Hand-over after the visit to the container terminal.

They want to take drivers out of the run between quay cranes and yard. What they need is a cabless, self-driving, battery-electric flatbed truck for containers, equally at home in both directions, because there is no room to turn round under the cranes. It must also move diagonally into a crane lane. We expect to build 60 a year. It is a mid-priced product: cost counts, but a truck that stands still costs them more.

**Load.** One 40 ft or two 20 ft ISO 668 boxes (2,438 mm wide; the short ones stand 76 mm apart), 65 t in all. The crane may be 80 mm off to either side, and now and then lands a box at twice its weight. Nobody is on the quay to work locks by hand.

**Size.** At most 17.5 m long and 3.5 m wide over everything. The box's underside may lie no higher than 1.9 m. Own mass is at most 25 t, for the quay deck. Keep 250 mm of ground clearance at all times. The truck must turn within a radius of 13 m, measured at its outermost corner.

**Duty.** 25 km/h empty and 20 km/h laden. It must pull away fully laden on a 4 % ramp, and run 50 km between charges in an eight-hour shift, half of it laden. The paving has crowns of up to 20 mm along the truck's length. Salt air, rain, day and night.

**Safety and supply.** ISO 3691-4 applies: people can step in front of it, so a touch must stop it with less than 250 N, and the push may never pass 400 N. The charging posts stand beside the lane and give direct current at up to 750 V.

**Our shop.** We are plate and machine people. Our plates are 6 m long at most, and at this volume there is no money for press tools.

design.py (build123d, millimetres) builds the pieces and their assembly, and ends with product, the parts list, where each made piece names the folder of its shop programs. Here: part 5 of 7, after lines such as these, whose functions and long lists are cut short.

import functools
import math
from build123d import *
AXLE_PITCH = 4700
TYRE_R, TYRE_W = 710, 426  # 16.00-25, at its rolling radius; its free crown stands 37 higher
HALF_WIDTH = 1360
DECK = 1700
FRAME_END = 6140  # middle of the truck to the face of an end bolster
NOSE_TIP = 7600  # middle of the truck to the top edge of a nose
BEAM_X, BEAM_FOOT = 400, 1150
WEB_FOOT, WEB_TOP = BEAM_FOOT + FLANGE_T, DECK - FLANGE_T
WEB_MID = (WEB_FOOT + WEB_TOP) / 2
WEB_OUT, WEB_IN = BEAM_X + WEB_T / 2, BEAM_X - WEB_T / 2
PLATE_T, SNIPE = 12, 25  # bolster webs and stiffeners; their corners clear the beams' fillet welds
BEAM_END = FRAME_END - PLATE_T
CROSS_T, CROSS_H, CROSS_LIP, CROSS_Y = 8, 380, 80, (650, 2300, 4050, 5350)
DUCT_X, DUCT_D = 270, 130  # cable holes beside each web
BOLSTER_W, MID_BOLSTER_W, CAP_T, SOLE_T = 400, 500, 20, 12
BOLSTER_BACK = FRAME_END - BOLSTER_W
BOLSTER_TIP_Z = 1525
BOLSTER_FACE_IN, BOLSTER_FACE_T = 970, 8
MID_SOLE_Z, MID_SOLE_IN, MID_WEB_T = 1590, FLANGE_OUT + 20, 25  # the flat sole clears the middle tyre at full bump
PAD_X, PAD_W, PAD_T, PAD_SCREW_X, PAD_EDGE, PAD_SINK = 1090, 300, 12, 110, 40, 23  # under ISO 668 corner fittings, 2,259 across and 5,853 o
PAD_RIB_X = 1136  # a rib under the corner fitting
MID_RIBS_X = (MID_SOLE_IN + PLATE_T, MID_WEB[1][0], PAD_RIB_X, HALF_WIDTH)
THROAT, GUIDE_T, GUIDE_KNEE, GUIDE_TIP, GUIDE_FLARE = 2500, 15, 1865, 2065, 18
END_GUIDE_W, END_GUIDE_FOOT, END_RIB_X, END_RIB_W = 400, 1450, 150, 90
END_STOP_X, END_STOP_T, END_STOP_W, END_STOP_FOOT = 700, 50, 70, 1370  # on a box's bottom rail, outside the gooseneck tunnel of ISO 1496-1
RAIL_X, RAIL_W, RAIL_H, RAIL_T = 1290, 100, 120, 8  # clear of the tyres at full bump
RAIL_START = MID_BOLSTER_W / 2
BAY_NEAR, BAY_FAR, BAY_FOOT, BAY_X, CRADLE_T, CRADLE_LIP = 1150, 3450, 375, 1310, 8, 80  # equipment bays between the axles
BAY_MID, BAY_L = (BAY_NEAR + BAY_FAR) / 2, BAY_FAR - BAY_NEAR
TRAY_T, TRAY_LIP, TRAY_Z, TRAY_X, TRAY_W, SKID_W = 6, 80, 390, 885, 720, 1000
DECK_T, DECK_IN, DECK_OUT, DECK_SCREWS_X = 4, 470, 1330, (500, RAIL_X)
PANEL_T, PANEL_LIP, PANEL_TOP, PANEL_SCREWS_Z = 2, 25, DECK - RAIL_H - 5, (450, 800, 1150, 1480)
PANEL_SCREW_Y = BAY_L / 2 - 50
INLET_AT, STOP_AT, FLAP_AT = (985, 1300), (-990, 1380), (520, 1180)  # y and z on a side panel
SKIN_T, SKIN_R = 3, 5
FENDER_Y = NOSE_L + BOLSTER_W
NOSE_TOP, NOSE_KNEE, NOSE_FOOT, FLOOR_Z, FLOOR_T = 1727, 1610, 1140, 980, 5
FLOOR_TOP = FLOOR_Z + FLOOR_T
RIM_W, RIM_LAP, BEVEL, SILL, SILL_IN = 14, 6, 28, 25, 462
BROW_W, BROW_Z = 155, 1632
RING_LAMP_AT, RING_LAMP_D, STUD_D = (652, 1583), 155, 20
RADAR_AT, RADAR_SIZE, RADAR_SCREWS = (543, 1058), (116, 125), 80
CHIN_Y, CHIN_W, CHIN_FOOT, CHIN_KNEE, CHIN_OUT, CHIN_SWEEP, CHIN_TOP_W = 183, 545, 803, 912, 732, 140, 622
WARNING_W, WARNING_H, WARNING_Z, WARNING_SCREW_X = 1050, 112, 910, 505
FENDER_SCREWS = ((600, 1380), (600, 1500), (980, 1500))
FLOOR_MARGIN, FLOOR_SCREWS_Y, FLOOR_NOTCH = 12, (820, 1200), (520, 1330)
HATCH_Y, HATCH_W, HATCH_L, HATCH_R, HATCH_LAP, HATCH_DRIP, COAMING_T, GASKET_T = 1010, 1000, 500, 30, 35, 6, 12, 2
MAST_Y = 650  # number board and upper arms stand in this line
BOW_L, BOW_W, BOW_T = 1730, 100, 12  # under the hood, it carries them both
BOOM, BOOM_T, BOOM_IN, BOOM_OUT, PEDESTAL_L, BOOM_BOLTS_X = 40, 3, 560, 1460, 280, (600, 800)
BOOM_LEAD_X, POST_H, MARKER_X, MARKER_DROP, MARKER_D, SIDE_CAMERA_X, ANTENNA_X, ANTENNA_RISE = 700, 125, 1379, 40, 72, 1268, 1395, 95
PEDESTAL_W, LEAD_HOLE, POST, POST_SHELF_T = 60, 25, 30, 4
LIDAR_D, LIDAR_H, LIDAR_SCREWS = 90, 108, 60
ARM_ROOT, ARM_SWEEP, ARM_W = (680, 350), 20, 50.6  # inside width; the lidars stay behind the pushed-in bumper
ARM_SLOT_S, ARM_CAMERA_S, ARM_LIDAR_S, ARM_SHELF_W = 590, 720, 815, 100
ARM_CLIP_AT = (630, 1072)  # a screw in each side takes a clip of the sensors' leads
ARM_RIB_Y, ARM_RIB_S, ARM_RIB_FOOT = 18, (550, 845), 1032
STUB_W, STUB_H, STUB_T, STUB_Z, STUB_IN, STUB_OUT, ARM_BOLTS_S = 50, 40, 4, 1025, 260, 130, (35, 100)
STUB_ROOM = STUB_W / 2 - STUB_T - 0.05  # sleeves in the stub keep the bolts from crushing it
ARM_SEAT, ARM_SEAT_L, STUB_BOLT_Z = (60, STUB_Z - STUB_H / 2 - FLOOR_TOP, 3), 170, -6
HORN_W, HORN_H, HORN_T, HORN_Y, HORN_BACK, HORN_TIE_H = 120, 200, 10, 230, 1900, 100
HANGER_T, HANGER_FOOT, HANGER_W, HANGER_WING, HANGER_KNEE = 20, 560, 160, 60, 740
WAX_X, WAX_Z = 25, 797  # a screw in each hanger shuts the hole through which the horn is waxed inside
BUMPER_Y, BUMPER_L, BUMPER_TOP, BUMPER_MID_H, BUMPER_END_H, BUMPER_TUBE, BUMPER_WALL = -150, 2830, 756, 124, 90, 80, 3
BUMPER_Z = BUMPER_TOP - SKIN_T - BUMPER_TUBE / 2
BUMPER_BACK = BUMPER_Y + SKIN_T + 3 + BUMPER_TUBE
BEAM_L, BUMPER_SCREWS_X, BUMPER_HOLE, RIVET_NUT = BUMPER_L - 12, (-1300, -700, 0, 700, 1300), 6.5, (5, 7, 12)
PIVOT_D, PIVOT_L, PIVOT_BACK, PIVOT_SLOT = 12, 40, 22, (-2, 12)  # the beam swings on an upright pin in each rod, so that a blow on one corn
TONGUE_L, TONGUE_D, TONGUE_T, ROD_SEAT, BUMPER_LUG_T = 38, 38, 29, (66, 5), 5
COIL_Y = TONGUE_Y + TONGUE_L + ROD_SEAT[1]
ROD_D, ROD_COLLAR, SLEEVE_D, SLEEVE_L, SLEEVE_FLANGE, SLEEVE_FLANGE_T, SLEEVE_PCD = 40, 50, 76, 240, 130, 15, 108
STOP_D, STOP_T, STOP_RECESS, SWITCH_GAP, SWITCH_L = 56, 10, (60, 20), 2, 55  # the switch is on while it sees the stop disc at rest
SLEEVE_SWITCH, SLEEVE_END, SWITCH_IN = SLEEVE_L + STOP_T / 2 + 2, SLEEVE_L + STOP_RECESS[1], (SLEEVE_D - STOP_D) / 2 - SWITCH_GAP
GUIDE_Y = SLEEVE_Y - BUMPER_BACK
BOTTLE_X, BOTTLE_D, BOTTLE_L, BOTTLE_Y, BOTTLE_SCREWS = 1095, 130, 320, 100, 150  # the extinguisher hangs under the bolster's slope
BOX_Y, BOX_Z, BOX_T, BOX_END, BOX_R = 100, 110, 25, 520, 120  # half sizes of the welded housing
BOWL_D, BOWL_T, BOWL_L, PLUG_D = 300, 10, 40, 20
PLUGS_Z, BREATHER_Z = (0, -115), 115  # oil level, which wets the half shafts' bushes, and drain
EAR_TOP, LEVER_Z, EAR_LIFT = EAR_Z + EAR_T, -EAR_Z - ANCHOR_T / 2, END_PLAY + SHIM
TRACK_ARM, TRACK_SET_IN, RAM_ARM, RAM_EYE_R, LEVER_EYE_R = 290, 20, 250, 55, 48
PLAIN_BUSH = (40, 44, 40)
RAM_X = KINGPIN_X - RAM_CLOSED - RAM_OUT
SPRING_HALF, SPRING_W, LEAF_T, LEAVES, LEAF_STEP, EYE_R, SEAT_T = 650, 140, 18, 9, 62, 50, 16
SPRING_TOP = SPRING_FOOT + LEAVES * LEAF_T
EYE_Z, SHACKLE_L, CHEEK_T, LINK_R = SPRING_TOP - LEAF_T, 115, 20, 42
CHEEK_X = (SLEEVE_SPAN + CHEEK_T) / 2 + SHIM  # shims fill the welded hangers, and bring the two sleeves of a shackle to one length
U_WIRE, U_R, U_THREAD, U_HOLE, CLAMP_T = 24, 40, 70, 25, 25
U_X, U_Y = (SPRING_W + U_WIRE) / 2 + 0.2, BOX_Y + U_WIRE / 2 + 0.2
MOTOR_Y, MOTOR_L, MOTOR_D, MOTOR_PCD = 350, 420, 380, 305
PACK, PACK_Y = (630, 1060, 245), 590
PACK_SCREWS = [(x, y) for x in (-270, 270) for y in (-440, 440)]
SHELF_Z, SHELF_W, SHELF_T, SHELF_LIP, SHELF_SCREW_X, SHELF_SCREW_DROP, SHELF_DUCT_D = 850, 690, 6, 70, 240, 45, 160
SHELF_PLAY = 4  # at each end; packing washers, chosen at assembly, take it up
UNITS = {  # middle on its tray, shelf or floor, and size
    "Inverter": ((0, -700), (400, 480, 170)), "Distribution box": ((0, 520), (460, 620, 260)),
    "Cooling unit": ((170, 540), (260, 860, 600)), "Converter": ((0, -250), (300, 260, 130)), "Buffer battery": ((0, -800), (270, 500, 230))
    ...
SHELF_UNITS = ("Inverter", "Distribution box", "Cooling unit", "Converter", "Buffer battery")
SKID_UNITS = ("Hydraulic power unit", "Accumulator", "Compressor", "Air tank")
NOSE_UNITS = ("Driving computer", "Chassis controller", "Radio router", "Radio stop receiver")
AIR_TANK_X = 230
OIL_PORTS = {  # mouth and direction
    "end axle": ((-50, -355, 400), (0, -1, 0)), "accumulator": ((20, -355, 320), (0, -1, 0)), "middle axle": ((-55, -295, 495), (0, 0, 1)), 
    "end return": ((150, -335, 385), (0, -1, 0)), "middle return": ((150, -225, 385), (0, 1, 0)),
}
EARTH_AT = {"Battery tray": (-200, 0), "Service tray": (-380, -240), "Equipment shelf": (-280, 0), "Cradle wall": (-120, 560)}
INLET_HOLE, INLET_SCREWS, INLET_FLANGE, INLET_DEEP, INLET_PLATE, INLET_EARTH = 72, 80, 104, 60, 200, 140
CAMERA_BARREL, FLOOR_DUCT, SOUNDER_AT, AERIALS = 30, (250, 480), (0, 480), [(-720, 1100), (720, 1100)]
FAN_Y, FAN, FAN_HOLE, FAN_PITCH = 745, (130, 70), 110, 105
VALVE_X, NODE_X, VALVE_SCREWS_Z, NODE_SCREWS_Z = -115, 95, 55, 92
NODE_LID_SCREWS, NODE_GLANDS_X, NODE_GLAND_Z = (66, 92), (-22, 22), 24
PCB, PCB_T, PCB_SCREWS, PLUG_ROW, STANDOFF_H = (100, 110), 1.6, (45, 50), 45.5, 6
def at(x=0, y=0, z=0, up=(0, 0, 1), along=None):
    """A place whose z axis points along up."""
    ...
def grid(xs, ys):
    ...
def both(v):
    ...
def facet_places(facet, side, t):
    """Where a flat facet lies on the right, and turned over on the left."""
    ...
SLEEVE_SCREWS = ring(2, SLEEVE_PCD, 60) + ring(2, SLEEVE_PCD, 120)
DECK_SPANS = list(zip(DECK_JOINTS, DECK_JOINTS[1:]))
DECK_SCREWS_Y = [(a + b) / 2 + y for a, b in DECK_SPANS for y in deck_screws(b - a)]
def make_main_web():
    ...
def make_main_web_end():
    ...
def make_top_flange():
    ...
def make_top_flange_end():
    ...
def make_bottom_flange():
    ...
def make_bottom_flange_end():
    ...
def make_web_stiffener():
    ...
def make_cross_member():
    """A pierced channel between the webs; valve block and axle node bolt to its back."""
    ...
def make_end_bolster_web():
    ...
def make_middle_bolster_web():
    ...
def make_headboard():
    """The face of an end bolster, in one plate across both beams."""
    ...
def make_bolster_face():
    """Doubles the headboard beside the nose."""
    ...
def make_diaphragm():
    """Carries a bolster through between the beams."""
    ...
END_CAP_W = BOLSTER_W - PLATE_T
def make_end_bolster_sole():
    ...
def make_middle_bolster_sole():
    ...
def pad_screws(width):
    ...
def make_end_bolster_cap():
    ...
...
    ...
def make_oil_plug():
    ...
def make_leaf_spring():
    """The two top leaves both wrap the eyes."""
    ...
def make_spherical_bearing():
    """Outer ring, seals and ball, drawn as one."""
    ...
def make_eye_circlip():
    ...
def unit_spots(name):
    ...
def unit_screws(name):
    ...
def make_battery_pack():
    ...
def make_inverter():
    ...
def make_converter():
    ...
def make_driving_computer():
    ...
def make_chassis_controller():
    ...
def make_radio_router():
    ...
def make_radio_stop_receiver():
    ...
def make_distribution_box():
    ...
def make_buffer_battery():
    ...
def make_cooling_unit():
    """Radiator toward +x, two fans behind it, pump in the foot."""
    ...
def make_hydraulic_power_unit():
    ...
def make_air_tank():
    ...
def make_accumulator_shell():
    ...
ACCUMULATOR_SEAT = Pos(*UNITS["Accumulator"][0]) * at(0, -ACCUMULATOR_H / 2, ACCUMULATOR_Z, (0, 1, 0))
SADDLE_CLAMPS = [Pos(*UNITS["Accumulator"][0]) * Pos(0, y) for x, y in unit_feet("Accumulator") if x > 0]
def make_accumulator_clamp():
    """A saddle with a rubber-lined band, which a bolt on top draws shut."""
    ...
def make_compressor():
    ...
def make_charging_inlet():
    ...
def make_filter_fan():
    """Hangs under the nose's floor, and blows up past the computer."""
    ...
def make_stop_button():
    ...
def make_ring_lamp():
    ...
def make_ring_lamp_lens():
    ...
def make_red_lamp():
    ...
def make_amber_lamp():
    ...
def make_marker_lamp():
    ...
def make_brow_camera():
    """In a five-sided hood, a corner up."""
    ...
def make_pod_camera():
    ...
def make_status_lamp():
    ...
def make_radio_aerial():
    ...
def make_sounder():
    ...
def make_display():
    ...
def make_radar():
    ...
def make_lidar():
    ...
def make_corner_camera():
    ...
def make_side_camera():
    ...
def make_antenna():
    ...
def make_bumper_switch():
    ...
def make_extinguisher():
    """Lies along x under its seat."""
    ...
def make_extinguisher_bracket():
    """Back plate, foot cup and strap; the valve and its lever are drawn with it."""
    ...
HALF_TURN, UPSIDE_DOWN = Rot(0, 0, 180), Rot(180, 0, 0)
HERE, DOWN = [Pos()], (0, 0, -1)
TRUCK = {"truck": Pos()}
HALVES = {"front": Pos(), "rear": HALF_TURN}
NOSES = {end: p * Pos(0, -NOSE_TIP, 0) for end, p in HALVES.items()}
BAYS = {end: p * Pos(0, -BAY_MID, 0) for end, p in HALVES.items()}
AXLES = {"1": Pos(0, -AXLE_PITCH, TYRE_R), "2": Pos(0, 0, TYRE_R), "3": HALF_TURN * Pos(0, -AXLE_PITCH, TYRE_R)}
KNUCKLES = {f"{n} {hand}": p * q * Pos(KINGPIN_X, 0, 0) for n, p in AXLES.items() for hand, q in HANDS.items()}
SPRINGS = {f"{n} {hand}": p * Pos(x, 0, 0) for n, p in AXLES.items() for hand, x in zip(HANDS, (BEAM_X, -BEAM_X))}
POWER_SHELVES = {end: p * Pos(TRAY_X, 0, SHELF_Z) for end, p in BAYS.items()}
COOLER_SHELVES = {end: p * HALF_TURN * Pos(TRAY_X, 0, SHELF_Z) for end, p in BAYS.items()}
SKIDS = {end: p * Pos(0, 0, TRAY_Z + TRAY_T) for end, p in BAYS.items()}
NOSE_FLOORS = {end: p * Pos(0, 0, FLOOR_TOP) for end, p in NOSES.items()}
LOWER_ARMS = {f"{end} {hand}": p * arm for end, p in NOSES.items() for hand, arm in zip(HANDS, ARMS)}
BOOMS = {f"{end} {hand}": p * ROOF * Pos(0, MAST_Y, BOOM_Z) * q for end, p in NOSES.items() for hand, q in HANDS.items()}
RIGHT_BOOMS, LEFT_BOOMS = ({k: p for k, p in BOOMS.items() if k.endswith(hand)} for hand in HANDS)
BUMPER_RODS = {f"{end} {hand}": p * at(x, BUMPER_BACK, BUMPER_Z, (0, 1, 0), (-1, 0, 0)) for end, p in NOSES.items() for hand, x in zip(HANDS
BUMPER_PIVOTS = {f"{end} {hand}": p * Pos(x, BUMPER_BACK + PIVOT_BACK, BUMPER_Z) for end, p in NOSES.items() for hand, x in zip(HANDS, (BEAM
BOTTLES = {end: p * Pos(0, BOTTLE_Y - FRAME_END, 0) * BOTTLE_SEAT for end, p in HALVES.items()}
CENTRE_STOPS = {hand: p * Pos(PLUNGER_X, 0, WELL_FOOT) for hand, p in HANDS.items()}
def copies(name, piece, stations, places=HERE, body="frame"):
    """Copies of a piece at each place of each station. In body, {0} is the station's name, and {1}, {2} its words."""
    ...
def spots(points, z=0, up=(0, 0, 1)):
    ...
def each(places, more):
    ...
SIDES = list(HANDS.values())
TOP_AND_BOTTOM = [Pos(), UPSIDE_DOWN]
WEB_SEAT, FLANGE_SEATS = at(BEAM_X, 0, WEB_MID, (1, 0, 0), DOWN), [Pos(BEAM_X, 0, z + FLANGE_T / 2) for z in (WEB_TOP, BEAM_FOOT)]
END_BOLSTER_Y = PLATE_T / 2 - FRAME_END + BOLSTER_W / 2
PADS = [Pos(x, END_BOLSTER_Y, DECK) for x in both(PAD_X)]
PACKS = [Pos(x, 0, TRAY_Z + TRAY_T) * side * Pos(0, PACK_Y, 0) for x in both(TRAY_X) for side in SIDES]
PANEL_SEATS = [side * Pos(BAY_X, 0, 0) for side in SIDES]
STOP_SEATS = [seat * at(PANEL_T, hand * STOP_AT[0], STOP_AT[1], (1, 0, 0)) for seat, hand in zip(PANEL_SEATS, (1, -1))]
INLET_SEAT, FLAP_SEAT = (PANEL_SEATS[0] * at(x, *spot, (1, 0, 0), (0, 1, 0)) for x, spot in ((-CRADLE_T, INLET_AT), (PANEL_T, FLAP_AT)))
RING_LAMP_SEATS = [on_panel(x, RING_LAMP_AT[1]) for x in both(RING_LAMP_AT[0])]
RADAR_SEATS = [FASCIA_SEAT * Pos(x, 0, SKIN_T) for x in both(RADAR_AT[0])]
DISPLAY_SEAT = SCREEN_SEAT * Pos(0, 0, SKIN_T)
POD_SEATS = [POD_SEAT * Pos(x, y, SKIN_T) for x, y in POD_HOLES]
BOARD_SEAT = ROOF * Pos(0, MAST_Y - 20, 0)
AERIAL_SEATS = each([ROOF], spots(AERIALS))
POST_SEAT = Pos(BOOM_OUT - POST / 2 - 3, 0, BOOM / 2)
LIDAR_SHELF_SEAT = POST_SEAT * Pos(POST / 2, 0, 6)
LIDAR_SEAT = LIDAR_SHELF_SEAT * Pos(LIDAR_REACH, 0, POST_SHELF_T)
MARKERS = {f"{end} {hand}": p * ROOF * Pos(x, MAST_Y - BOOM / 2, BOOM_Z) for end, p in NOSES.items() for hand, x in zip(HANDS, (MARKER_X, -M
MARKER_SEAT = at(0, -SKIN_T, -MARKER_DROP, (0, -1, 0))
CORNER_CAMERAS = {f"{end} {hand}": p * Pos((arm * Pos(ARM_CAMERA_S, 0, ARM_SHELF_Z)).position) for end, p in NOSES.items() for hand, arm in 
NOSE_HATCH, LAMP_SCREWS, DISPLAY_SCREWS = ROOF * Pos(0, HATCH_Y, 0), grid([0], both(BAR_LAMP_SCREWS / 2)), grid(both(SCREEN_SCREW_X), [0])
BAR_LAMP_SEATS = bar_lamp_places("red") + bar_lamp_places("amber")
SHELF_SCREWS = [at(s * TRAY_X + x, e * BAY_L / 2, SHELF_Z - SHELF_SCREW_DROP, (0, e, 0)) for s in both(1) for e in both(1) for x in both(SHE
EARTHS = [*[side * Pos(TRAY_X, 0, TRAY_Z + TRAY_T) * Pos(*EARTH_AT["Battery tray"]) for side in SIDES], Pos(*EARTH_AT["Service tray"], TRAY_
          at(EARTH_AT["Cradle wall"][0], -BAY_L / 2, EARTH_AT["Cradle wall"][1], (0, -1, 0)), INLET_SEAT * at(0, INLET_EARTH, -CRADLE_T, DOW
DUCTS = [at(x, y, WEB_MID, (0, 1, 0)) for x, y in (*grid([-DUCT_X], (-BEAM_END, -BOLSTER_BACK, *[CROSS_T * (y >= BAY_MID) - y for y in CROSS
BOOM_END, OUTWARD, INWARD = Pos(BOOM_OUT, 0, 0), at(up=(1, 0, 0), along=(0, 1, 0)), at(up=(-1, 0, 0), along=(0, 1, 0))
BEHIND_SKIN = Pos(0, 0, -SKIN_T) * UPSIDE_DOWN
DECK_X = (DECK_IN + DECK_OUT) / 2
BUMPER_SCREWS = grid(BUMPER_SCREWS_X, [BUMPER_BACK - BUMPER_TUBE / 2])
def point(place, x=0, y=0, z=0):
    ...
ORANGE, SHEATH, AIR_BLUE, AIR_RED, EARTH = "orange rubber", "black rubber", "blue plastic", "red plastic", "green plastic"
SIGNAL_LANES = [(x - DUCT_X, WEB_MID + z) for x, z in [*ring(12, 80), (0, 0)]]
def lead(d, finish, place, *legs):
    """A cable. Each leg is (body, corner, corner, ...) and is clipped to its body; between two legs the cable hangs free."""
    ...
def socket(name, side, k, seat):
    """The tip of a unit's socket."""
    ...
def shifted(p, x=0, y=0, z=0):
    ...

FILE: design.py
def trunk(k, name, number, *corners):
    """From a box in the nose along the signal ducts to the y of the first corner, and on."""
    start, (x, z) = socket(name, 1, number, Pos(0, -NOSE_TIP, FLOOR_TOP)), SIGNAL_LANES[k]
    return ("frame", start, shifted(start, y=60 + 4 * k), (x, -FRAME_END - 110, z), (x, corners[0][1], z), *[(a, b, z if c is None else c) for a, b, c in corners[1:]])


def to_node(n, k, number):
    x, y = NODE_X + NODE_GLANDS_X[1], AXLES[n].position.Y + SPRING_HALF - NODE_GLAND_Z
    return trunk(k, "Chassis controller", number, (0, y - 200), (x, y - 100, WEB_MID + 215), (x, y, WEB_MID + 215), (x, y, WEB_MID + PCB[1] / 2))


def earth_leads(end):
    """16 mm2 straps from the case of each high-voltage unit to a screw of its own tray or shelf, and from shelves and motor to the frame; 25 mm2 from the charging inlet."""
    place, leads = BAYS[end], []
    strap = lambda seat, *corners: leads.append(lead(7, EARTH, place * seat, ("frame", *corners)))
    (x, y), (tray_x, _), (skid_x, skid_y), (wall_x, wall_z), lug, floor = *[EARTH_AT[k] for k in ("Equipment shelf", "Battery tray", "Service tray", "Cradle wall")], 5, TRAY_Z + TRAY_T
    for side, units in zip(SIDES, (SHELF_UNITS[:2], SHELF_UNITS[2:4])):
        shelf, tray = side * Pos(TRAY_X, 0, SHELF_Z), side * Pos(TRAY_X, 0, floor)
        for name in units:
            (a, b), (w, _, _) = UNITS[name]
            strap(shelf, (a - w / 2 + 6 * (name == "Distribution box"), b, 25), (x, b, 25), (x, y + math.copysign(70, b), 4), (x, y + math.copysign(lug, b), 4))
        strap(shelf, (x + lug, y, 4), (x + 60, y, 25), (-55, y, 25), (-55, y, floor - SHELF_Z + 25), (tray_x + 60, y, floor - SHELF_Z + 25), (tray_x + lug, y, floor - SHELF_Z + 4))
        for s in both(1):
            strap(tray, (tray_x, s * (PACK_Y - PACK[1] / 2), 10), (tray_x, s * lug, 4))
    skid = Pos(0, 0, floor)
    strap(skid, (skid_x, -300, 10), (skid_x, skid_y - lug, 4))
    strap(skid, (-260, -180, 15), (-260, skid_y, 15), (skid_x + lug, skid_y, 4))
    leads.append(lead(9, EARTH, place * INLET_SEAT, ("frame", (24, 0, -INLET_DEEP), (24, 0, -INLET_DEEP - 70), (0, INLET_EARTH, -INLET_DEEP - 70), (0, INLET_EARTH, -CRADLE_T - HEX[6][1]))))
    motor = (wall_x, BAY_MID - AXLE_PITCH + MOTOR_Y + MOTOR_L, TYRE_R - 60)
    return [*leads, lead(7, EARTH, place, ("axle 1" if end == "front" else "axle 3", motor, shifted(motor, y=30)), ("frame", (wall_x, -BAY_L / 2 - 50, wall_z + 60), (wall_x, -BAY_L / 2 - 50, wall_z), (wall_x, -BAY_L / 2 - 4, wall_z)))]


def bay_leads(end):
    """Battery, power and plant of one half of the truck, given for the front half."""
    place, axle = HALVES[end], "axle 1" if end == "front" else "axle 3"
    power, cooler = Pos(TRAY_X, -BAY_MID, SHELF_Z), Pos(-TRAY_X, -BAY_MID, SHELF_Z) * HALF_TURN
    box, inverter, converter = (lambda side, k, name=name, seat=seat: socket(name, side, k, seat) for name, seat in (("Distribution box", power), ("Inverter", power), ("Converter", cooler)))
    run = lambda d, finish, *corners: lead(d, finish, place, ("frame", *corners))
    skid, near, far = TRAY_Z + TRAY_T, -BAY_MID - 120, -BAY_MID + 120
    pole, lid, inner, outer, motor = skid + PACK[2] + 10, skid + PACK[2] - 8, TRAY_X - 150, TRAY_X + 150, MOTOR_Y - AXLE_PITCH
    out_of_box = lambda k, z: [box(1, k), shifted(box(1, k), y=100), (box(1, k)[0], -1345, z)]
    inlet = point(BAYS["front"] * INLET_SEAT, z=-INLET_DEEP)
    plant, vessel_port = SKIDS["front"] * Pos(*UNITS["Hydraulic power unit"][0]), point(SKIDS["front"] * ACCUMULATOR_SEAT, z=24)
    port = lambda name, run: [tuple(point(plant * at(*OIL_PORTS[name][0], OIL_PORTS[name][1]), z=z)) for z in (0, run)]
    feed, drain, store, sensor = port("end axle", 315), port("end return", 335), port("accumulator", 75), port("sensor", 150)
    leads = [
        *[run(18, ORANGE, (s * outer, near + 22, pole), (s * outer, far - 22, pole)) for s in both(1)],
        run(18, ORANGE, (inner - 22, near, pole), (560, near, pole), (420, -2540, pole), (-420, -2540, pole), (-560, near, pole), (22 - inner, near, pole)),
        run(18, ORANGE, (inner + 15.6, far - 15.6, pole), (855, -BAY_MID, pole), (855, -BAY_MID, box(-1, 0)[2]), shifted(box(-1, 0), y=-75), box(-1, 0)),
        run(18, ORANGE, (22 - inner, far, pole), (-560, far, pole), (-420, -2095, pole), (400, -2095, pole), (600, -2330, 690), (915, -2330, 690), (915, -2330, box(-1, 1)[2]), shifted(box(-1, 1), y=-75), box(-1, 1)),
        *[run(18, ORANGE, box(-1, 2 + k), shifted(box(-1, 2 + k), y=-280), shifted(inverter(1, 1 + k), y=120), inverter(1, 1 + k)) for k in (0, 1)],
        lead(34, ORANGE, place, (axle, (0, motor + 370, TYRE_R + 215), (0, motor + 400, TYRE_R + 215)), ("frame", (360, -3385, 950), shifted(inverter(-1, 0), y=-120), inverter(-1, 0))),
        *[run(18, ORANGE, *[shifted(p, s, 0, s) for p in (box(1, 6), shifted(box(1, 6), y=130), (box(1, 6)[0], *inlet[1:]))], shifted(inlet, z=-s)) for s in both(10)],
        run(14, ORANGE, *out_of_box(0, 1080), (-60, -1345, 1080), (-220, -2560, 1080), (-220, -2560, skid + 405), (-220, -2680, skid + 405)),
        run(14, ORANGE, *out_of_box(1, 1097), (40, -1345, 1097), (-150, -BAY_MID, 1050), (-150, -BAY_MID, skid + 280)),
        run(14, ORANGE, *out_of_box(2, 1114), (-620, -1345, 1114), (-620, -BAY_MID, converter(1, 0)[2]), shifted(converter(1, 0), y=-95), converter(1, 0)),
        run(14, ORANGE, *out_of_box(3, 1131), (-660, -1345, 1131), (-660, -2480, SHELF_Z + 65), (-925, -2480, SHELF_Z + 65)),
        *[run(12, finish, converter(-1, k), shifted(converter(-1, k), y=75), shifted(converter(-1, k), y=75, z=250), (converter(-1, k)[0], -1705, 1152), (converter(-1, k)[0], -1705, SHELF_Z + 230))
          for k, finish in enumerate(("red rubber", SHEATH))],
        # battery management
        *[run(7, SHEATH, (s * (TRAY_X + 70), near, lid), (s * (TRAY_X + 70), near, lid + 60), (s * (TRAY_X + 70), far, lid + 60), (s * (TRAY_X + 70), far, lid)) for s in both(1)],
        run(7, SHEATH, (-TRAY_X, near, lid), (-TRAY_X, near, lid + 70), (-420, -2560, lid + 70), (420, -2560, lid + 70), (TRAY_X, near, lid + 70), (TRAY_X, near, lid)),
        run(7, SHEATH, (TRAY_X, far, lid), (TRAY_X, far, lid + 60), (TRAY_X, -2255, lid + 120), (TRAY_X, -2255, 890), (TRAY_X, -2084, 890)),
        # 24 V and signals
        *[lead(11, SHEATH, place, trunk(k, name, number, (0, -1700 + 20 * k), (x, -1700 + 20 * k, None), (x, -1500, 1300), (x, -1500, SHELF_Z + 210)))
          for k, name, number, x in ((0, "Chassis controller", 0, -920), (1, "Driving computer", 2, -850))],
        lead(7, SHEATH, place, to_node("1", 2, 2)),
        lead(7, SHEATH, place, trunk(3, "Chassis controller", 4, (0, -2930), (inverter(-1, 2)[0], -2930, None), (inverter(-1, 2)[0], -3320, 1200), shifted(inverter(-1, 2), y=-55), inverter(-1, 2))),
        lead(7, SHEATH, place, trunk(4, "Chassis controller", 5, (0, -2900), (1150, -2900, None), (1150, STOP_AT[0] - BAY_MID, STOP_AT[1]), (BAY_X - 45, STOP_AT[0] - BAY_MID, STOP_AT[1]))),
        lead(7, SHEATH, place, trunk(5, "Chassis controller", 6, (0, -2900), (-700, -2900, None), (-700, -3350, STOP_AT[1]), (-1170, -3350, STOP_AT[1]), (-1215, STOP_AT[0] - BAY_MID, STOP_AT[1]), (45 - BAY_X, STOP_AT[0] - BAY_MID, STOP_AT[1]))),
        lead(7, SHEATH, place, trunk(6, "Chassis controller", 7, (0, -1700), (box(1, 5)[0], -1700, None), (box(1, 5)[0], -1380, 1250), shifted(box(1, 5), y=65), box(1, 5))),
        lead(7, SHEATH, place, trunk(7, "Chassis controller", 8, (0, -2480), (140, -2480, None), (140, -2380, 1100), (140, -2380, skid + 270))),
        lead(9, SHEATH, place, trunk(10, "Chassis controller", 9, (0, -1660), (1140, -1660, None), (1140, inlet[1] - 24, inlet[2]), shifted(inlet, y=-24))),
        lead(8, SHEATH, place, (axle, (0, motor + MOTOR_L + 25, TYRE_R), (0, motor + MOTOR_L + 45, TYRE_R)), ("frame", (360, -3410, 880), (inverter(-1, 1)[0], -3410, inverter(-1, 1)[2]), inverter(-1, 1))),
        # coolant
        run(22, SHEATH, (-925, -2600, SHELF_Z + 65), (-750, -2600, SHELF_Z + 65), (-500, -2600, 1000), (400, -2600, 1000), shifted(inverter(1, 0), y=135), inverter(1, 0)),
        lead(22, SHEATH, place, (axle, (70, motor + 120, TYRE_R + 190), (70, motor + 120, TYRE_R + 210)), ("frame", (180, -3950, 1060), (290, -3650, 1000), (290, -3360, 1000), (700, -3360, 1000), shifted(inverter(-1, 3), y=-95), inverter(-1, 3))),
        lead(22, SHEATH, place, (axle, (-70, motor + 120, TYRE_R + 190), (-70, motor + 120, TYRE_R + 210)), ("frame", (-180, -3950, 1060), (-290, -3650, 1000), (-290, -3350, 1000), (-720, -3350, 1000), (-720, -3130, SHELF_Z + 65), (-925, -3130, SHELF_Z + 65))),
        # oil and air
        *[run(20, SHEATH, *hose, (s + VALVE_X, -3880, 1160), (s + VALVE_X, -4085, 1160), (s + VALVE_X, -4085, WEB_MID - 75)) for hose, s in zip((feed, drain), both(35))],
        run(20, SHEATH, *store, (60, *store[1][1:]), (vessel_port[0], store[1][1], vessel_port[2]), vessel_port),
        lead(7, SHEATH, place, trunk(12, "Chassis controller", 11, (0, sensor[0][1] - 80), (*sensor[0][:2], 1300), *sensor[::-1])),
        run(12, AIR_BLUE, (240, -2240, skid + 200), (240, -2170, skid + 200), (AIR_TANK_X, -2120, skid + 170), (AIR_TANK_X, -2070, skid + 170)),
        run(12, AIR_BLUE, (60, -2190, skid + 170), (60, -2135, skid + 170), (-AIR_TANK_X, -2135, skid + 170), (-AIR_TANK_X, -2070, skid + 170)),
    ]
    floor = Pos(0, -NOSE_TIP, FLOOR_TOP)
    a, b = socket("Chassis controller", 1, 1, floor), socket("Driving computer", 1, 1, floor)
    leads.append(run(6, SHEATH, a, (a[0], b[1] + 45, a[2]), shifted(b, y=45), b))
    half_turned = lambda corners: [(-x, -y, z) for x, y, z in corners[::-1]]
    if end == "front":  # the middle axle's node, and the links between the halves: traction bus, computers and stop loop
        bus = [box(1, 4), shifted(box(1, 4), y=160), (180, -1285, box(1, 4)[2]), (180, -900, box(1, 4)[2]), (180, -560, 1060)]
        (_, *link), (_, *loop) = trunk(9, "Driving computer", 0, (0, -180)), trunk(11, "Chassis controller", 10, (0, -180))
        leads += [lead(7, SHEATH, place, to_node("2", 8, 3)), run(32, ORANGE, *bus, *half_turned(bus)), run(8, SHEATH, *link, *half_turned(link)), run(9, SHEATH, *loop, *half_turned(loop))]
    else:  # oil for the middle axle
        feed, drain = port("middle axle", 85), port("middle return", 120)
        leads += [run(20, SHEATH, *hose, (s - VALVE_X, -1500, 976), (s - VALVE_X, 35 - SPRING_HALF, 976), (s - VALVE_X, 35 - SPRING_HALF, WEB_MID - 75))
                  for hose, s in (([*feed, (-390, -3100, 976), (-390, -2660, 976)], -35), ([*drain, (-50, -2850, 976), (-50, -2660, 976)], 35))]
    return leads

if __name__ == "__main__":
    assembly = Compound(children=[
        # frame
        *copies("Main web", make_main_web(), HALVES, [WEB_SEAT]),  # Main web
        *copies("Main web end", make_main_web_end(), HALVES, each([WEB_SEAT], SIDES)),  # Main web end
        *copies("Top flange", make_top_flange(), HALVES, FLANGE_SEATS[:1]),  # Top flange
        *copies("Top flange end", make_top_flange_end(), HALVES, each(FLANGE_SEATS[:1], TOP_AND_BOTTOM)),  # Top flange end
        *copies("Bottom flange", make_bottom_flange(), HALVES, FLANGE_SEATS[1:]),  # Bottom flange
        *copies("Bottom flange end", make_bottom_flange_end(), HALVES, each(FLANGE_SEATS[1:], TOP_AND_BOTTOM)),  # Bottom flange end
        *copies("Web stiffener", make_web_stiffener(), HALVES, [Pos(WEB_OUT, s * y, WEB_MID) for s in both(1) for y in (SPRING_HALF, AXLE_PITCH - SPRING_HALF, AXLE_PITCH, AXLE_PITCH + SPRING_HALF, BAY_MID)]),  # Web stiffener
        *copies("Cross member", make_cross_member(), HALVES, [Pos(0, -y, WEB_MID) * (HALF_TURN if y < BAY_MID else Pos()) for y in CROSS_Y]),  # Cross member
        *copies("Diaphragm", make_diaphragm(), HALVES, [Pos(0, PLATE_T / 2 - RAIL_START, WEB_MID), Pos(0, -BOLSTER_BACK - PLATE_T / 2, WEB_MID)]),  # Diaphragm
        *copies("Headboard", make_headboard(), HALVES, [Pos(0, -BEAM_END, 0)]),  # Headboard
        *copies("Bolster face", make_bolster_face(), HALVES, [Pos(x, -FRAME_END, DECK) for x in both((HALF_WIDTH + BOLSTER_FACE_IN) / 2)]),  # Bolster face
        *copies("End bolster web", make_end_bolster_web(), HALVES, [Pos(0, -BOLSTER_BACK - PLATE_T / 2, 0) * side for side in SIDES]),  # End bolster web
        *copies("End bolster sole", make_end_bolster_sole(), HALVES, [Pos(0, END_BOLSTER_Y, 0) * side for side in SIDES]),  # End bolster sole
        *copies("End bolster cap", make_end_bolster_cap(), HALVES, [Pos(0, END_BOLSTER_Y, DECK - CAP_T) * side for side in SIDES]),  # End bolster cap
        *copies("End bolster lid", make_end_bolster_lid(), HALVES, [Pos(0, END_BOLSTER_Y - PLATE_T / 2, BOLSTER_TIP_Z + SOLE_T) * side * Pos(x, 0, 0) for side in SIDES for x in (PAD_RIB_X, HALF_WIDTH)]),  # End bolster lid
        *copies("Bolster tie", make_bolster_tie(), HALVES, [Pos(0, END_BOLSTER_Y, DECK - CAP_T)]),  # Bolster tie
        *copies("Middle tie", make_middle_tie(), TRUCK, [Pos(0, 0, WEB_TOP)]),  # Middle tie
        *copies("Centre stop tube", make_centre_stop_tube(), CENTRE_STOPS),  # Centre stop tube
        *copies("Centre stop", make_centre_stop(), CENTRE_STOPS, HERE, "centre stop {0}"),  # Centre stop
        *copies("Centre stop spring", make_centre_stop_spring(), CENTRE_STOPS, HERE, "centre stop {0}"),  # Centre stop spring
        *copies("Centre stop cap", make_centre_stop_cap(), CENTRE_STOPS),  # Centre stop cap
        *copies("Centre stop bolt", bolt(8, 25), CENTRE_STOPS, spots(WELL_SCREWS, -STOP_T, DOWN)),  # Centre stop bolt
        *copies("Middle bolster web", make_middle_bolster_web(), HALVES, [Pos(0, y, 0) for y in both(RAIL_START - MID_WEB_T / 2)]),  # Middle bolster web
        *copies("Middle bolster sole", make_middle_bolster_sole(), HALVES, [Pos(0, 0, MID_SOLE_Z)]),  # Middle bolster sole
        *copies("Middle bolster cap", make_middle_bolster_cap(), HALVES, [Pos(0, 0, DECK - CAP_T)]),  # Middle bolster cap
        *copies("Middle bolster lid", make_middle_bolster_lid(), HALVES, [Pos(x, 0, MID_SOLE_Z + SOLE_T) for x in MID_RIBS_X]),  # Middle bolster lid
        *copies("Side guide", make_side_guide(), HALVES, [Pos(0, y, 0) * Pos(THROAT / 2, 0, 0) for y in (END_BOLSTER_Y, 0, -END_BOLSTER_Y)]),  # Side guide
        *copies("Guide rib", make_guide_rib(), HALVES, [Pos(THROAT / 2 + GUIDE_T, y + s, 0) for y in (END_BOLSTER_Y, 0, -END_BOLSTER_Y) for s in both(END_CAP_W / 2 - 20)]),  # Guide rib
        *copies("End guide", make_end_guide(), HALVES, [Pos(0, -FRAME_END, 0) * Rot(0, 0, -90)]),  # End guide
        *copies("End guide rib", make_end_guide_rib(), HALVES, [Pos(x, -FRAME_END - GUIDE_T, 0) * Rot(0, 0, -90) for x in both(END_RIB_X)]),  # End guide rib
        *copies("End stop", make_end_stop(), HALVES, [Pos(x, -FRAME_END, 0) * Rot(0, 0, -90) for x in both(END_STOP_X)]),  # End stop
        *copies("Side rail", make_side_rail(), HALVES, [Pos(x, RAIL_MID, DECK - RAIL_H / 2) for x in both(RAIL_X)]),  # Side rail
        *copies("Cradle wall", make_cradle_wall(), BAYS, [side * Pos(0, -BAY_L / 2, 0) for side in SIDES]),  # Cradle wall
        *copies("Inlet bracket", make_inlet_bracket(), BAYS, [INLET_SEAT]),  # Inlet bracket
        *copies("Battery tray", make_battery_tray(), BAYS, [side * Pos(TRAY_X, 0, TRAY_Z) for side in SIDES[::-1]]),  # Battery tray
        *copies("Service tray", make_service_tray(), BAYS, [Pos(0, 0, TRAY_Z)]),  # Service tray
        *copies("Horn", make_horn(), NOSES, [Pos(x, HORN_Y, FLOOR_Z - HORN_H / 2) for x in both(BEAM_X)]),  # Horn
        *copies("Horn gusset", make_horn_gusset(), NOSES, [Pos(x + s, 0, 0) for x in both(BEAM_X) for s in both(HORN_W / 2 + PLATE_T / 2)]),  # Horn gusset
        *copies("Horn tie", make_horn_tie(), NOSES, [Pos(0, HORN_Y + HORN_W, FLOOR_Z - HORN_H + 2 * HORN_T + HORN_TIE_H / 2)]),  # Horn tie
        *copies("Horn plug", tube_plug(HORN_W, HORN_H, HORN_T), NOSES, [at(x, HORN_BACK, FLOOR_Z - HORN_H / 2, (0, 1, 0), (1, 0, 0)) for x in both(BEAM_X)]),  # Horn plug
        *copies("Duct grommet", grommet(DUCT_D, DUCT_D - 12, PLATE_T + 2), HALVES, DUCTS),  # Duct grommet
        *copies("Bumper hanger", make_bumper_hanger(), NOSES, [Pos(0, HORN_Y - HANGER_T / 2, 0) * side * Pos(BEAM_X, 0, 0) for side in SIDES]),  # Bumper hanger
        *copies("Spring hanger", make_spring_hanger(), SPRINGS, [Pos(x, SPRING_HALF, EYE_Z) for x in both(CHEEK_X)]),  # Spring hanger
        *copies("Shackle hanger", make_shackle_hanger(), SPRINGS, [Pos(0, -SPRING_HALF, EYE_Z + SHACKLE_L)]),  # Shackle hanger
        *copies("End pad", make_end_pad(), HALVES, PADS),  # End pad
        *copies("Middle pad", make_middle_pad(), HALVES, [Pos(PAD_X, 0, DECK)]),  # Middle pad
        *copies("Pad screw", sunk_screw(10, 30), HALVES, each(PADS, spots(pad_screws(END_CAP_W), PAD_T - 0.3)) + each([Pos(PAD_X, 0, DECK)], spots(pad_screws(MID_BOLSTER_W), PAD_T - 0.3))),  # Pad screw
        *copies("Long deck plate", make_long_deck_plate(), HALVES, [Pos(x, -(a + b) / 2, DECK) * side for a, b in DECK_SPANS[1:] for x, side in zip((DECK_X, -DECK_X), SIDES)]),  # Long deck plate
        *copies("Short deck plate", make_short_deck_plate(), HALVES, [Pos(x, -sum(DECK_SPANS[0]) / 2, DECK) * side for x, side in zip((DECK_X, -DECK_X), SIDES)]),  # Short deck plate
        *copies("Deck screw", flanged_screw(16), HALVES, spots([(s * x, -y) for s in both(1) for x in DECK_SCREWS_X for y in DECK_SCREWS_Y], DECK + DECK_T)),  # Deck screw
        # bays
        *copies("Battery pack", make_battery_pack(), BAYS, PACKS),  # Battery pack
        *copies("Pack bolt", bolt(12, 25), BAYS, each(PACKS, spots(PACK_SCREWS, -TRAY_T, DOWN))),  # Pack bolt
        *copies("Equipment shelf", make_equipment_shelf(), BAYS, [side * Pos(TRAY_X, 0, SHELF_Z) for side in SIDES]),  # Equipment shelf
        *copies("Shelf bolt", bolt(10, 25), BAYS, SHELF_SCREWS),  # Shelf bolt
        *copies("Shelf nut", nut(10, 8, 17), BAYS, each(SHELF_SCREWS, [at(z=-CRADLE_T - SHELF_PLAY - SHELF_T, up=DOWN)])),  # Shelf nut
        *copies("Shelf washer", sleeve(10.5, 25, SHELF_PLAY), BAYS, each(SHELF_SCREWS, [at(z=-CRADLE_T, up=DOWN)])),  # Shelf washer
        *copies("Earth screw", bolt(6, 10), BAYS, EARTHS),  # Earth screw
        *copies("Shelf earth screw", bolt(6, 10), BAYS, [side * Pos(TRAY_X, 0, SHELF_Z) * Pos(*EARTH_AT["Equipment shelf"]) for side in SIDES]),  # Shelf earth screw
        *copies("Inverter", make_inverter(), POWER_SHELVES, spots(unit_spots("Inverter"))),  # Inverter
        *copies("Distribution box", make_distribution_box(), POWER_SHELVES, spots(unit_spots("Distribution box"))),  # Distribution box
        *copies("Power unit bolt", bolt(10, 25), POWER_SHELVES, spots([p for name in SHELF_UNITS[:2] for p in unit_screws(name)], -SHELF_T, DOWN)),  # Power unit bolt
        *copies("Cooling unit", make_cooling_unit(), COOLER_SHELVES, spots(unit_spots("Cooling unit"))),  # Cooling unit
        *copies("Converter", make_converter(), COOLER_SHELVES, spots(unit_spots("Converter"))),  # Converter
        *copies("Buffer battery", make_buffer_battery(), COOLER_SHELVES, spots(unit_spots("Buffer battery"))),  # Buffer battery
        *copies("Cooler bay bolt", bolt(10, 25), COOLER_SHELVES, spots([p for name in SHELF_UNITS[2:] for p in unit_screws(name)], -SHELF_T, DOWN)),  # Cooler bay bolt
        *copies("Hydraulic power unit", make_hydraulic_power_unit(), SKIDS, spots(unit_spots("Hydraulic power unit"))),  # Hydraulic power unit
        *copies("Accumulator", make_accumulator_shell(), SKIDS, [ACCUMULATOR_SEAT]),  # Accumulator
        *copies("Accumulator clamp", make_accumulator_clamp(), SKIDS, SADDLE_CLAMPS),  # Accumulator clamp
        *copies("Compressor", make_compressor(), SKIDS, spots(unit_spots("Compressor"))),  # Compressor
        *copies("Air tank", make_air_tank(), SKIDS, spots(unit_spots("Air tank"))),  # Air tank
        *copies("Service tray bolt", bolt(10, 25), SKIDS, spots([p for name in SKID_UNITS for p in unit_screws(name)], -TRAY_T, DOWN)),  # Service tray bolt
        *copies("Power bay panel", make_power_bay_panel(), BAYS, PANEL_SEATS[:1]),  # Power bay panel
        *copies("Cooler bay panel", make_cooler_bay_panel(), BAYS, PANEL_SEATS[1:]),  # Cooler bay panel
        *copies("Panel screw", flanged_screw(16), BAYS, each(PANEL_SEATS, [at(PANEL_T, y, z, (1, 0, 0)) for y, z in grid(both(PANEL_SCREW_Y), PANEL_SCREWS_Z)])),  # Panel screw
        *copies("Emergency stop button", make_stop_button(), BAYS, STOP_SEATS),  # Emergency stop button
        *copies("Stop button nut", sleeve(22, 29, 6), BAYS, [seat * Pos(0, 0, -PANEL_T) * UPSIDE_DOWN for seat in STOP_SEATS]),  # Stop button nut
        *copies("Charging inlet", make_charging_inlet(), BAYS, [INLET_SEAT]),  # Charging inlet
        *copies("Inlet screw", button_screw(6, 16), BAYS, each([INLET_SEAT], spots(INLET_HOLES, -CRADLE_T, DOWN))),  # Inlet screw
        *copies("Disconnect cover", make_disconnect_cover(), BAYS, [FLAP_SEAT]),  # Disconnect cover
        *copies("Disconnect cover screw", button_screw(6, 12), BAYS, each([FLAP_SEAT], spots(FLAP_SCREWS, PANEL_T))),  # Disconnect cover screw
        *copies("Disconnect cover nut", clinch_nut(6), BAYS, each([FLAP_SEAT], spots(FLAP_SCREWS, -PANEL_T, DOWN))),  # Disconnect cover nut
        # noses
        *copies("Nose floor", make_nose_floor(), NOSES, [Pos(0, 0, FLOOR_Z)]),  # Nose floor
        *copies("Chin", make_chin(), NOSES),  # Chin
        *copies("Wing right", make_wing_right(), NOSES),  # Wing right
        *copies("Wing left", make_wing_left(), NOSES),  # Wing left
        *copies("Nose flank right", make_nose_flank_right(), NOSES),  # Nose flank right
        *copies("Nose flank left", make_nose_flank_left(), NOSES),  # Nose flank left
        *copies("Nose hood", make_nose_hood(), NOSES),  # Nose hood
        *copies("Roof bow", make_roof_bow(), NOSES, [ROOF * Pos(0, MAST_Y, -SKIN_T - BOW_T)]),  # Roof bow
        *copies("Floor grommet", grommet(20, 15, FLOOR_T + 2), NOSES, spots(grid(both(FLOOR_DUCT[0]), FLOOR_DUCT[1:]), FLOOR_TOP)),  # Floor grommet
        *copies("Lamp panel", make_lamp_panel(), NOSES),  # Lamp panel
        *copies("Nose rim", make_nose_rim(), NOSES, [RIM_SEAT]),  # Nose rim
        *copies("Name panel", make_name_panel(), NOSES, facet_places(NAME_FACET, NAME_OUT, SKIN_T)[:1]),  # Name panel
        *copies("Name panel end", make_name_panel_end(), NOSES, facet_places(NAME_END, NAME_END_OUT, SKIN_T)),  # Name panel end
        *copies("Name panel soffit", make_name_panel_soffit(), NOSES, facet_places(SOFFIT, SOFFIT_IN, SKIN_T)),  # Name panel soffit
        *copies("Brow side", make_brow_side(), NOSES, [RIM_SEAT * Pos(x, 0, 0) for x in both(BROW_W - SKIN_T / 2)]),  # Brow side
        *copies("Centre panel", make_centre_panel(), NOSES),  # Centre panel
        *copies("Nose cheek right", make_nose_cheek_right(), NOSES),  # Nose cheek right
        *copies("Nose cheek left", make_nose_cheek_left(), NOSES),  # Nose cheek left

        *copies("Arm seat", make_arm_seat(), LOWER_ARMS, [Pos(ARM_SEAT_L / 2 - STUB_IN, 0, (FLOOR_TOP + STUB_Z - STUB_H / 2) / 2)]),  # Arm seat
        *copies("Arm stub", make_arm_stub(), LOWER_ARMS, [Pos(0, 0, STUB_Z)]),  # Arm stub
        *copies("Nose bolt", bolt(10, 20), NOSES, spots(grid(both(BEAM_X), FLOOR_SCREWS_Y), FLOOR_TOP)),  # Nose bolt
        *copies("Hatch coaming", make_hatch_coaming(), NOSES, [NOSE_HATCH]),  # Hatch coaming
        *copies("Hatch gasket", make_hatch_gasket(), NOSES, [NOSE_HATCH * Pos(0, 0, COAMING_T)]),  # Hatch gasket
        *copies("Nose hatch", make_nose_hatch(), NOSES, [NOSE_HATCH * Pos(0, 0, COAMING_T + GASKET_T)]),  # Nose hatch
        *copies("Hatch screw", button_screw(6, 16), NOSES, each([NOSE_HATCH], spots(HATCH_SCREWS, COAMING_T + GASKET_T + SKIN_T))),  # Hatch screw
        *copies("Shoulder panel right", make_shoulder_panel_right(), NOSES, [Pos(0, FENDER_Y, 0)]),  # Shoulder panel right
        *copies("Shoulder panel left", make_shoulder_panel_left(), NOSES, [Pos(0, FENDER_Y, 0)]),  # Shoulder panel left
        *copies("Shoulder bolt", bolt(10, 20), NOSES, [at(s * x, FENDER_Y + SKIN_T, z, (0, 1, 0)) for s in both(1) for x, z in FENDER_SCREWS]),  # Shoulder bolt
        *copies("Warning plate", make_warning_plate(), NOSES, [Pos(0, CHIN_Y - SKIN_T, WARNING_Z)]),  # Warning plate
        *copies("Warning plate screw", button_screw(5, 12), NOSES, [at(x, CHIN_Y - 2 * SKIN_T, z, (0, -1, 0)) for x, z in WARNING_SCREWS]),  # Warning plate screw
        *copies("Chin nut", clinch_nut(5), NOSES, [at(x, CHIN_Y, z, (0, 1, 0)) for x, z in WARNING_SCREWS]),  # Chin nut
        *copies("Number board", make_number_board(), NOSES, [BOARD_SEAT]),  # Number board
        *copies("Board bolt", bolt(10, 20), NOSES, each([ROOF], spots(BOARD_SCREWS, SKIN_T))),  # Board bolt
        *copies("Ring lamp", make_ring_lamp(), NOSES, RING_LAMP_SEATS),  # Ring lamp
        *copies("Ring lamp lens", make_ring_lamp_lens(), NOSES, RING_LAMP_SEATS),  # Ring lamp lens
        *copies("Red lamp", make_red_lamp(), NOSES, bar_lamp_places("red")),  # Red lamp
        *copies("Amber lamp", make_amber_lamp(), NOSES, bar_lamp_places("amber")),  # Amber lamp
        *copies("Lamp screw", button_screw(5, 16), NOSES, each(BAR_LAMP_SEATS, spots(LAMP_SCREWS, 8))),  # Lamp screw
        *copies("Lamp nut", clinch_nut(5), NOSES, each(BAR_LAMP_SEATS, spots(LAMP_SCREWS, -SKIN_T, DOWN))),  # Lamp nut
        *copies("Message display", make_display(), NOSES, [DISPLAY_SEAT]),  # Message display
        *copies("Display screw", button_screw(5, 12), NOSES, each([DISPLAY_SEAT], spots(DISPLAY_SCREWS, 4))),  # Display screw
        *copies("Display nut", clinch_nut(5), NOSES, each([DISPLAY_SEAT], spots(DISPLAY_SCREWS, -SKIN_T, DOWN))),  # Display nut
        *copies("Sensor strip", make_sensor_strip(), NOSES, [POD_SEAT]),  # Sensor strip
        *copies("Status lamp", make_status_lamp(), NOSES, POD_SEATS[:1]),  # Status lamp
        *copies("Nose camera", make_pod_camera(), NOSES, POD_SEATS[1:]),  # Nose camera
        *copies("Stud nut", nut(STUD_D, 8, 26), NOSES, each(RING_LAMP_SEATS + AERIAL_SEATS + [seat * Pos(0, 0, -SKIN_T) for seat in POD_SEATS], [BEHIND_SKIN]) + [Pos(*SOUNDER_AT, FLOOR_TOP)]),  # Stud nut
        *copies("Brow camera", make_brow_camera(), NOSES, [BROW_SEAT]),  # Brow camera
        *copies("Brow camera nut", nut(CAMERA_BARREL, 8, 36), NOSES, [BROW_SEAT * Pos(0, 0, -BEVEL) * BEHIND_SKIN]),  # Brow camera nut
        *copies("Radar fascia", make_radar_fascia(), NOSES, [FASCIA_SEAT]),  # Radar fascia
        *copies("Radar", make_radar(), NOSES, RADAR_SEATS),  # Radar
        *copies("Radar screw", button_screw(6, 16), NOSES, each(RADAR_SEATS, spots(grid(both(RADAR_SCREWS / 2), [0]), -2 * SKIN_T, DOWN))),  # Radar screw
        *copies("Driving computer", make_driving_computer(), NOSE_FLOORS, spots(unit_spots("Driving computer"))),  # Driving computer
        *copies("Chassis controller", make_chassis_controller(), NOSE_FLOORS, spots(unit_spots("Chassis controller"))),  # Chassis controller
        *copies("Computer bolt", bolt(10, 20), NOSE_FLOORS, spots([p for name in NOSE_UNITS for p in unit_screws(name)], -FLOOR_T, DOWN)),  # Computer bolt
        *copies("Radio router", make_radio_router(), NOSE_FLOORS, spots(unit_spots("Radio router"))),  # Radio router
        *copies("Radio stop receiver", make_radio_stop_receiver(), NOSE_FLOORS, spots(unit_spots("Radio stop receiver"))),  # Radio stop receiver
        *copies("Radio aerial", make_radio_aerial(), NOSES, AERIAL_SEATS),  # Radio aerial
        *copies("Sounder", make_sounder(), NOSES, [at(*SOUNDER_AT, FLOOR_Z, DOWN)]),  # Sounder
        *copies("Filter fan", make_filter_fan(), NOSES, [at(0, FAN_Y, FLOOR_Z, DOWN)]),  # Filter fan
        *copies("Fan screw", button_screw(5, 16), NOSE_FLOORS, each([Pos(0, FAN_Y)], spots(FAN_SCREWS))),  # Fan screw
        *copies("Fire extinguisher", make_extinguisher(), BOTTLES),  # Fire extinguisher
        *copies("Extinguisher bracket", make_extinguisher_bracket(), BOTTLES),  # Extinguisher bracket
        *copies("Extinguisher bolt", bolt(8, 16), BOTTLES, spots(grid(both(BOTTLE_SCREWS / 2), both(BOTTLE_D / 2 + 15)), -4, DOWN)),  # Extinguisher bolt
        # sensor arms
        *copies("Arm keel", make_arm_keel(), LOWER_ARMS),  # Arm keel
        *copies("Arm side", make_arm_side(), LOWER_ARMS, [Pos(0, y, 0) for y in both((ARM_W + SKIN_T) / 2)]),  # Arm side
        *copies("Arm back", make_arm_back(), LOWER_ARMS),  # Arm back
        *copies("Arm rib", make_arm_rib(), LOWER_ARMS, [Pos(0, y, 0) for y in both(ARM_RIB_Y)]),  # Arm rib
        *copies("Arm bolt", bolt(8, 70), LOWER_ARMS, [at(s, ARM_W / 2 + SKIN_T, STUB_Z + STUB_BOLT_Z, (0, 1, 0)) for s in ARM_BOLTS_S]),  # Arm bolt
        *copies("Arm nut", nut(8), LOWER_ARMS, [at(s, -ARM_W / 2 - SKIN_T, STUB_Z + STUB_BOLT_Z, (0, -1, 0)) for s in ARM_BOLTS_S]),  # Arm nut
        *copies("Arm clip screw", button_screw(5, 12), LOWER_ARMS, [at(ARM_CLIP_AT[0], s * (ARM_W / 2 + SKIN_T), ARM_CLIP_AT[1], (0, s, 0)) for s in both(1)]),  # Arm clip screw
        *copies("Arm spacer", sleeve(8.4, 12, 2 * STUB_ROOM, -STUB_ROOM), LOWER_ARMS, [at(s, 0, STUB_Z + STUB_BOLT_Z, (0, 1, 0), (1, 0, 0)) for s in ARM_BOLTS_S]),  # Arm spacer
        *copies("Corner lidar", make_lidar(), LOWER_ARMS, [Pos(ARM_LIDAR_S, 0, ARM_SHELF_Z)]),  # Corner lidar
        *copies("Corner lidar screw", button_screw(6, 12), LOWER_ARMS, spots(grid([ARM_LIDAR_S], both(LIDAR_SCREWS / 2)), ARM_SHELF_Z - SKIN_T, DOWN)),  # Corner lidar screw
        *copies("Corner camera", make_corner_camera(), CORNER_CAMERAS),  # Corner camera
        *copies("Corner camera bolt", bolt(8, 16), LOWER_ARMS, [at(ARM_CAMERA_S, 0, ARM_SHELF_Z - SKIN_T, DOWN)]),  # Corner camera bolt
        *copies("Boom pedestal", make_boom_pedestal(), BOOMS, [Pos(0, 0, -BOOM)]),  # Boom pedestal
        *copies("Boom", make_boom(), BOOMS),  # Boom
        *copies("Boom bolt", cap_screw(10, 20), BOOMS, spots(grid(BOOM_BOLTS_X, [0]), BOOM_T - BOOM_Z)),  # Boom bolt
        *copies("Boom plug", tube_plug(BOOM, BOOM, BOOM_T), BOOMS, [Pos(BOOM_IN, 0, 0) * INWARD]),  # Boom plug
        *copies("Boom grommet", tube_plug(BOOM, BOOM, BOOM_T, True), BOOMS, [BOOM_END * OUTWARD]),  # Boom grommet
        *copies("Pedestal plug", tube_plug(PEDESTAL_W, BOOM, BOOM_T), BOOMS, [Pos(BOOM_IN, 0, -BOOM) * INWARD, Pos(BOOM_IN + PEDESTAL_L, 0, -BOOM) * OUTWARD]),  # Pedestal plug
        *copies("Lead sleeve", sleeve(LEAD_HOLE - 4, LEAD_HOLE + 0.6, 60), BOOMS, [Pos(BOOM_LEAD_X, 0, BOOM_T - BOOM / 2 - 60)]),  # Lead sleeve
        *copies("Marker tab", make_marker_tab(), MARKERS),  # Marker tab
        *copies("Marker lamp", make_marker_lamp(), MARKERS, [MARKER_SEAT]),  # Marker lamp
        *copies("Marker nut", nut(STUD_D, 8, 26), MARKERS, [MARKER_SEAT * BEHIND_SKIN]),  # Marker nut
        *copies("Lidar post", make_lidar_post(), LEFT_BOOMS, [POST_SEAT]),  # Lidar post
        *copies("Post plug", tube_plug(POST, POST, BOOM_T), LEFT_BOOMS, [POST_SEAT * Pos(0, 0, POST_H)]),  # Post plug
        *copies("Lidar shelf", make_lidar_shelf(), LEFT_BOOMS, [LIDAR_SHELF_SEAT]),  # Lidar shelf
        *copies("Upper lidar", make_lidar(), LEFT_BOOMS, [LIDAR_SEAT]),  # Upper lidar
        *copies("Upper lidar screw", button_screw(6, 12), LEFT_BOOMS, each([LIDAR_SEAT], spots(grid([0], both(LIDAR_SCREWS / 2)), -POST_SHELF_T, DOWN))),  # Upper lidar screw
        *copies("Side camera", make_side_camera(), LEFT_BOOMS, [Pos(SIDE_CAMERA_X, 0, BOOM / 2) * HALF_TURN]),  # Side camera
        *copies("Side camera bolt", cap_screw(8, 16), LEFT_BOOMS, [at(SIDE_CAMERA_X, 0, BOOM / 2 - BOOM_T, DOWN)]),  # Side camera bolt
        *copies("Antenna mast", make_antenna_mast(), RIGHT_BOOMS, [Pos(ANTENNA_X, 0, BOOM / 2)]),  # Antenna mast
        *copies("Antenna bolt", cap_screw(8, 16), RIGHT_BOOMS, [at(ANTENNA_X, 0, BOOM / 2 - BOOM_T, DOWN)]),  # Antenna bolt
        *copies("Satellite antenna", make_antenna(), RIGHT_BOOMS, [Pos(ANTENNA_X, 0, BOOM / 2 + ANTENNA_RISE)]),  # Satellite antenna
        # bumpers
        *copies("Bumper guide", make_bumper_guide(), BUMPER_RODS, [Pos(0, 0, GUIDE_Y)]),  # Bumper guide
        *copies("Bumper guide bolt", bolt(12, 35), BUMPER_RODS, spots(SLEEVE_SCREWS, GUIDE_Y, DOWN)),  # Bumper guide bolt
        *copies("Wax hole screw", bolt(10, 20), NOSES, [at(x, HORN_Y - HANGER_T, WAX_Z, (0, -1, 0)) for x in both(BEAM_X + WAX_X)]),  # Wax hole screw
        *copies("Bumper bush", sleeve(*PLAIN_BUSH), BUMPER_RODS, [at(z=GUIDE_Y + PLAIN_BUSH[2], up=DOWN), Pos(0, 0, GUIDE_Y + SLEEVE_L - PLAIN_BUSH[2])]),  # Bumper bush
        *copies("Bumper switch", make_bumper_switch(), BUMPER_RODS, [at(0, -SLEEVE_D / 2, GUIDE_Y + SLEEVE_SWITCH, (0, -1, 0))]),  # Bumper switch
        *copies("Bumper spring", make_bumper_spring(), BUMPER_RODS, [Pos(0, 0, COIL_Y)], "bumper rod {0}"),  # Bumper spring
        *copies("Bumper rod", make_bumper_rod(), BUMPER_RODS, HERE, "bumper rod {0}"),  # Bumper rod
        *copies("Bumper stop", make_bumper_stop(), BUMPER_RODS, [Pos(0, 0, ROD_L)], "bumper rod {0}"),  # Bumper stop
        *copies("Bumper stop bolt", bolt(16, 35), BUMPER_RODS, [Pos(0, 0, ROD_L + STOP_T)], "bumper rod {0}"),  # Bumper stop bolt
        *copies("Bumper pivot", make_bumper_pivot(), BUMPER_PIVOTS, [Pos(0, 0, PIVOT_L / 2)], "bumper rod {0}"),  # Bumper pivot
        *copies("Bumper pivot nut", collar_nut(10, 11.4, 21.8, 1.5), BUMPER_PIVOTS, [at(z=-PIVOT_L / 2, up=DOWN)], "bumper rod {0}"),  # Bumper pivot nut
        *copies("Bumper beam", make_bumper_beam(), NOSES, [Pos(0, BUMPER_BACK - BUMPER_TUBE / 2, BUMPER_Z)], "bumper {0}"),  # Bumper beam
        *copies("Bumper lug", make_bumper_lug(), NOSES, [Pos(0, BUMPER_BACK + PIVOT_BACK, BUMPER_Z) * Rot(0, turn, 0) * Pos(BEAM_X, 0, z) for turn in (0, 180) for z in both((TONGUE_T + PIVOT_L) / 4)], "bumper {0}"),  # Bumper lug
        *copies("Bumper plug", tube_plug(BUMPER_TUBE, BUMPER_TUBE, BUMPER_WALL), NOSES, [Pos(0, BUMPER_BACK - BUMPER_TUBE / 2, BUMPER_Z) * side * Pos(BEAM_L / 2, 0, 0) * OUTWARD for side in SIDES], "bumper {0}"),  # Bumper plug
        *copies("Bumper face", make_bumper_face(), NOSES, [Pos(0, BUMPER_Y, BUMPER_TOP)], "bumper {0}"),  # Bumper face
        *copies("Bumper nut", sleeve(*RIVET_NUT, -RIVET_NUT[2]), NOSES, spots(BUMPER_SCREWS, BUMPER_TOP - SKIN_T), "bumper {0}"),  # Bumper nut
        *copies("Bumper screw", button_screw(5, 12), NOSES, spots(BUMPER_SCREWS, BUMPER_TOP), "bumper {0}"),  # Bumper screw
        # axle housings and springs
        *copies("Housing front", make_housing_front(), AXLES, [Pos(0, BOX_Y - BOX_T / 2, 0)], "axle {0}"),  # Housing front
        *copies("Housing back", make_housing_back(), AXLES, [Pos(0, BOX_T / 2 - BOX_Y, 0)], "axle {0}"),  # Housing back
        *copies("Housing chord", make_housing_chord(), AXLES, TOP_AND_BOTTOM, "axle {0}"),  # Housing chord
        *copies("Banjo ring", make_banjo_ring(), AXLES, [Rot(-90, 0, 0) * Pos(0, 0, BOX_Y)], "axle {0}"),  # Banjo ring
        *copies("Housing bowl", make_housing_bowl(), AXLES, [at(0, -BOX_Y, 0, (0, -1, 0))], "axle {0}"),  # Housing bowl
        *copies("Bowl cap", make_bowl_cap(), AXLES, [at(0, -BOX_Y - BOWL_L, 0, (0, -1, 0), (1, 0, 0))], "axle {0}"),  # Bowl cap
        *copies("Axle oil plug", make_oil_plug(), AXLES, [at(0, -BOX_Y - BOWL_L - PLATE_T, z, (0, -1, 0)) for z in PLUGS_Z], "axle {0}"),  # Axle oil plug
        *copies("Axle breather", make_breather(), AXLES, [at(0, -BOX_Y - BOWL_L - PLATE_T, BREATHER_Z, (0, -1, 0))], "axle {0}"),  # Axle breather
        *copies("Axle yoke", make_axle_yoke(), KNUCKLES, HERE, "axle {1}"),  # Axle yoke
        *copies("Kingpin bush", make_kingpin_bush(), KNUCKLES, each(TOP_AND_BOTTOM, [Pos(0, 0, BOX_Z)]), "axle {1}"),  # Kingpin bush
        *copies("Ram anchor", make_ram_anchor(), AXLES, [Pos(RAM_X, -RAM_ARM, LEVER_Z)], "axle {0}"),  # Ram anchor
        *copies("Anchor bearing", make_spherical_bearing(), AXLES, [Pos(RAM_X, -RAM_ARM, LEVER_Z)], "axle {0}"),  # Anchor bearing
        *copies("Anchor circlip", make_eye_circlip(), AXLES, [Pos(RAM_X, -RAM_ARM, LEVER_Z + CLIP_Z)], "axle {0}"),  # Anchor circlip
        *copies("Spring seat", make_spring_seat(), SPRINGS, [Pos(0, 0, BOX_Z)], "axle {1}"),  # Spring seat
        *copies("Leaf spring", make_leaf_spring(), SPRINGS, HERE, "axle {1}"),  # Leaf spring
        *copies("Spring saddle", make_spring_saddle(), SPRINGS, [Pos(0, 0, SPRING_TOP)], "axle {1}"),  # Spring saddle
        *copies("U-bolt", make_u_bolt(), SPRINGS, [Pos(0, y, 0) for y in both(U_Y)], "axle {1}"),  # U-bolt
        *copies("Spring clamp", make_spring_clamp(), SPRINGS, [Pos(0, 0, -BOX_Z - CLAMP_T)], "axle {1}"),  # Spring clamp
        *copies("U-bolt nut", collar_nut(U_WIRE, U_WIRE), SPRINGS, spots(grid(both(U_X), both(U_Y)), -BOX_Z - CLAMP_T, DOWN), "axle {1}"),  # U-bolt nut
        *copies("Shackle link", make_shackle_link(), SPRINGS, [Pos(x, -SPRING_HALF, EYE_Z + SHACKLE_L / 2) for x in both(CHEEK_X)]),  # Shackle link
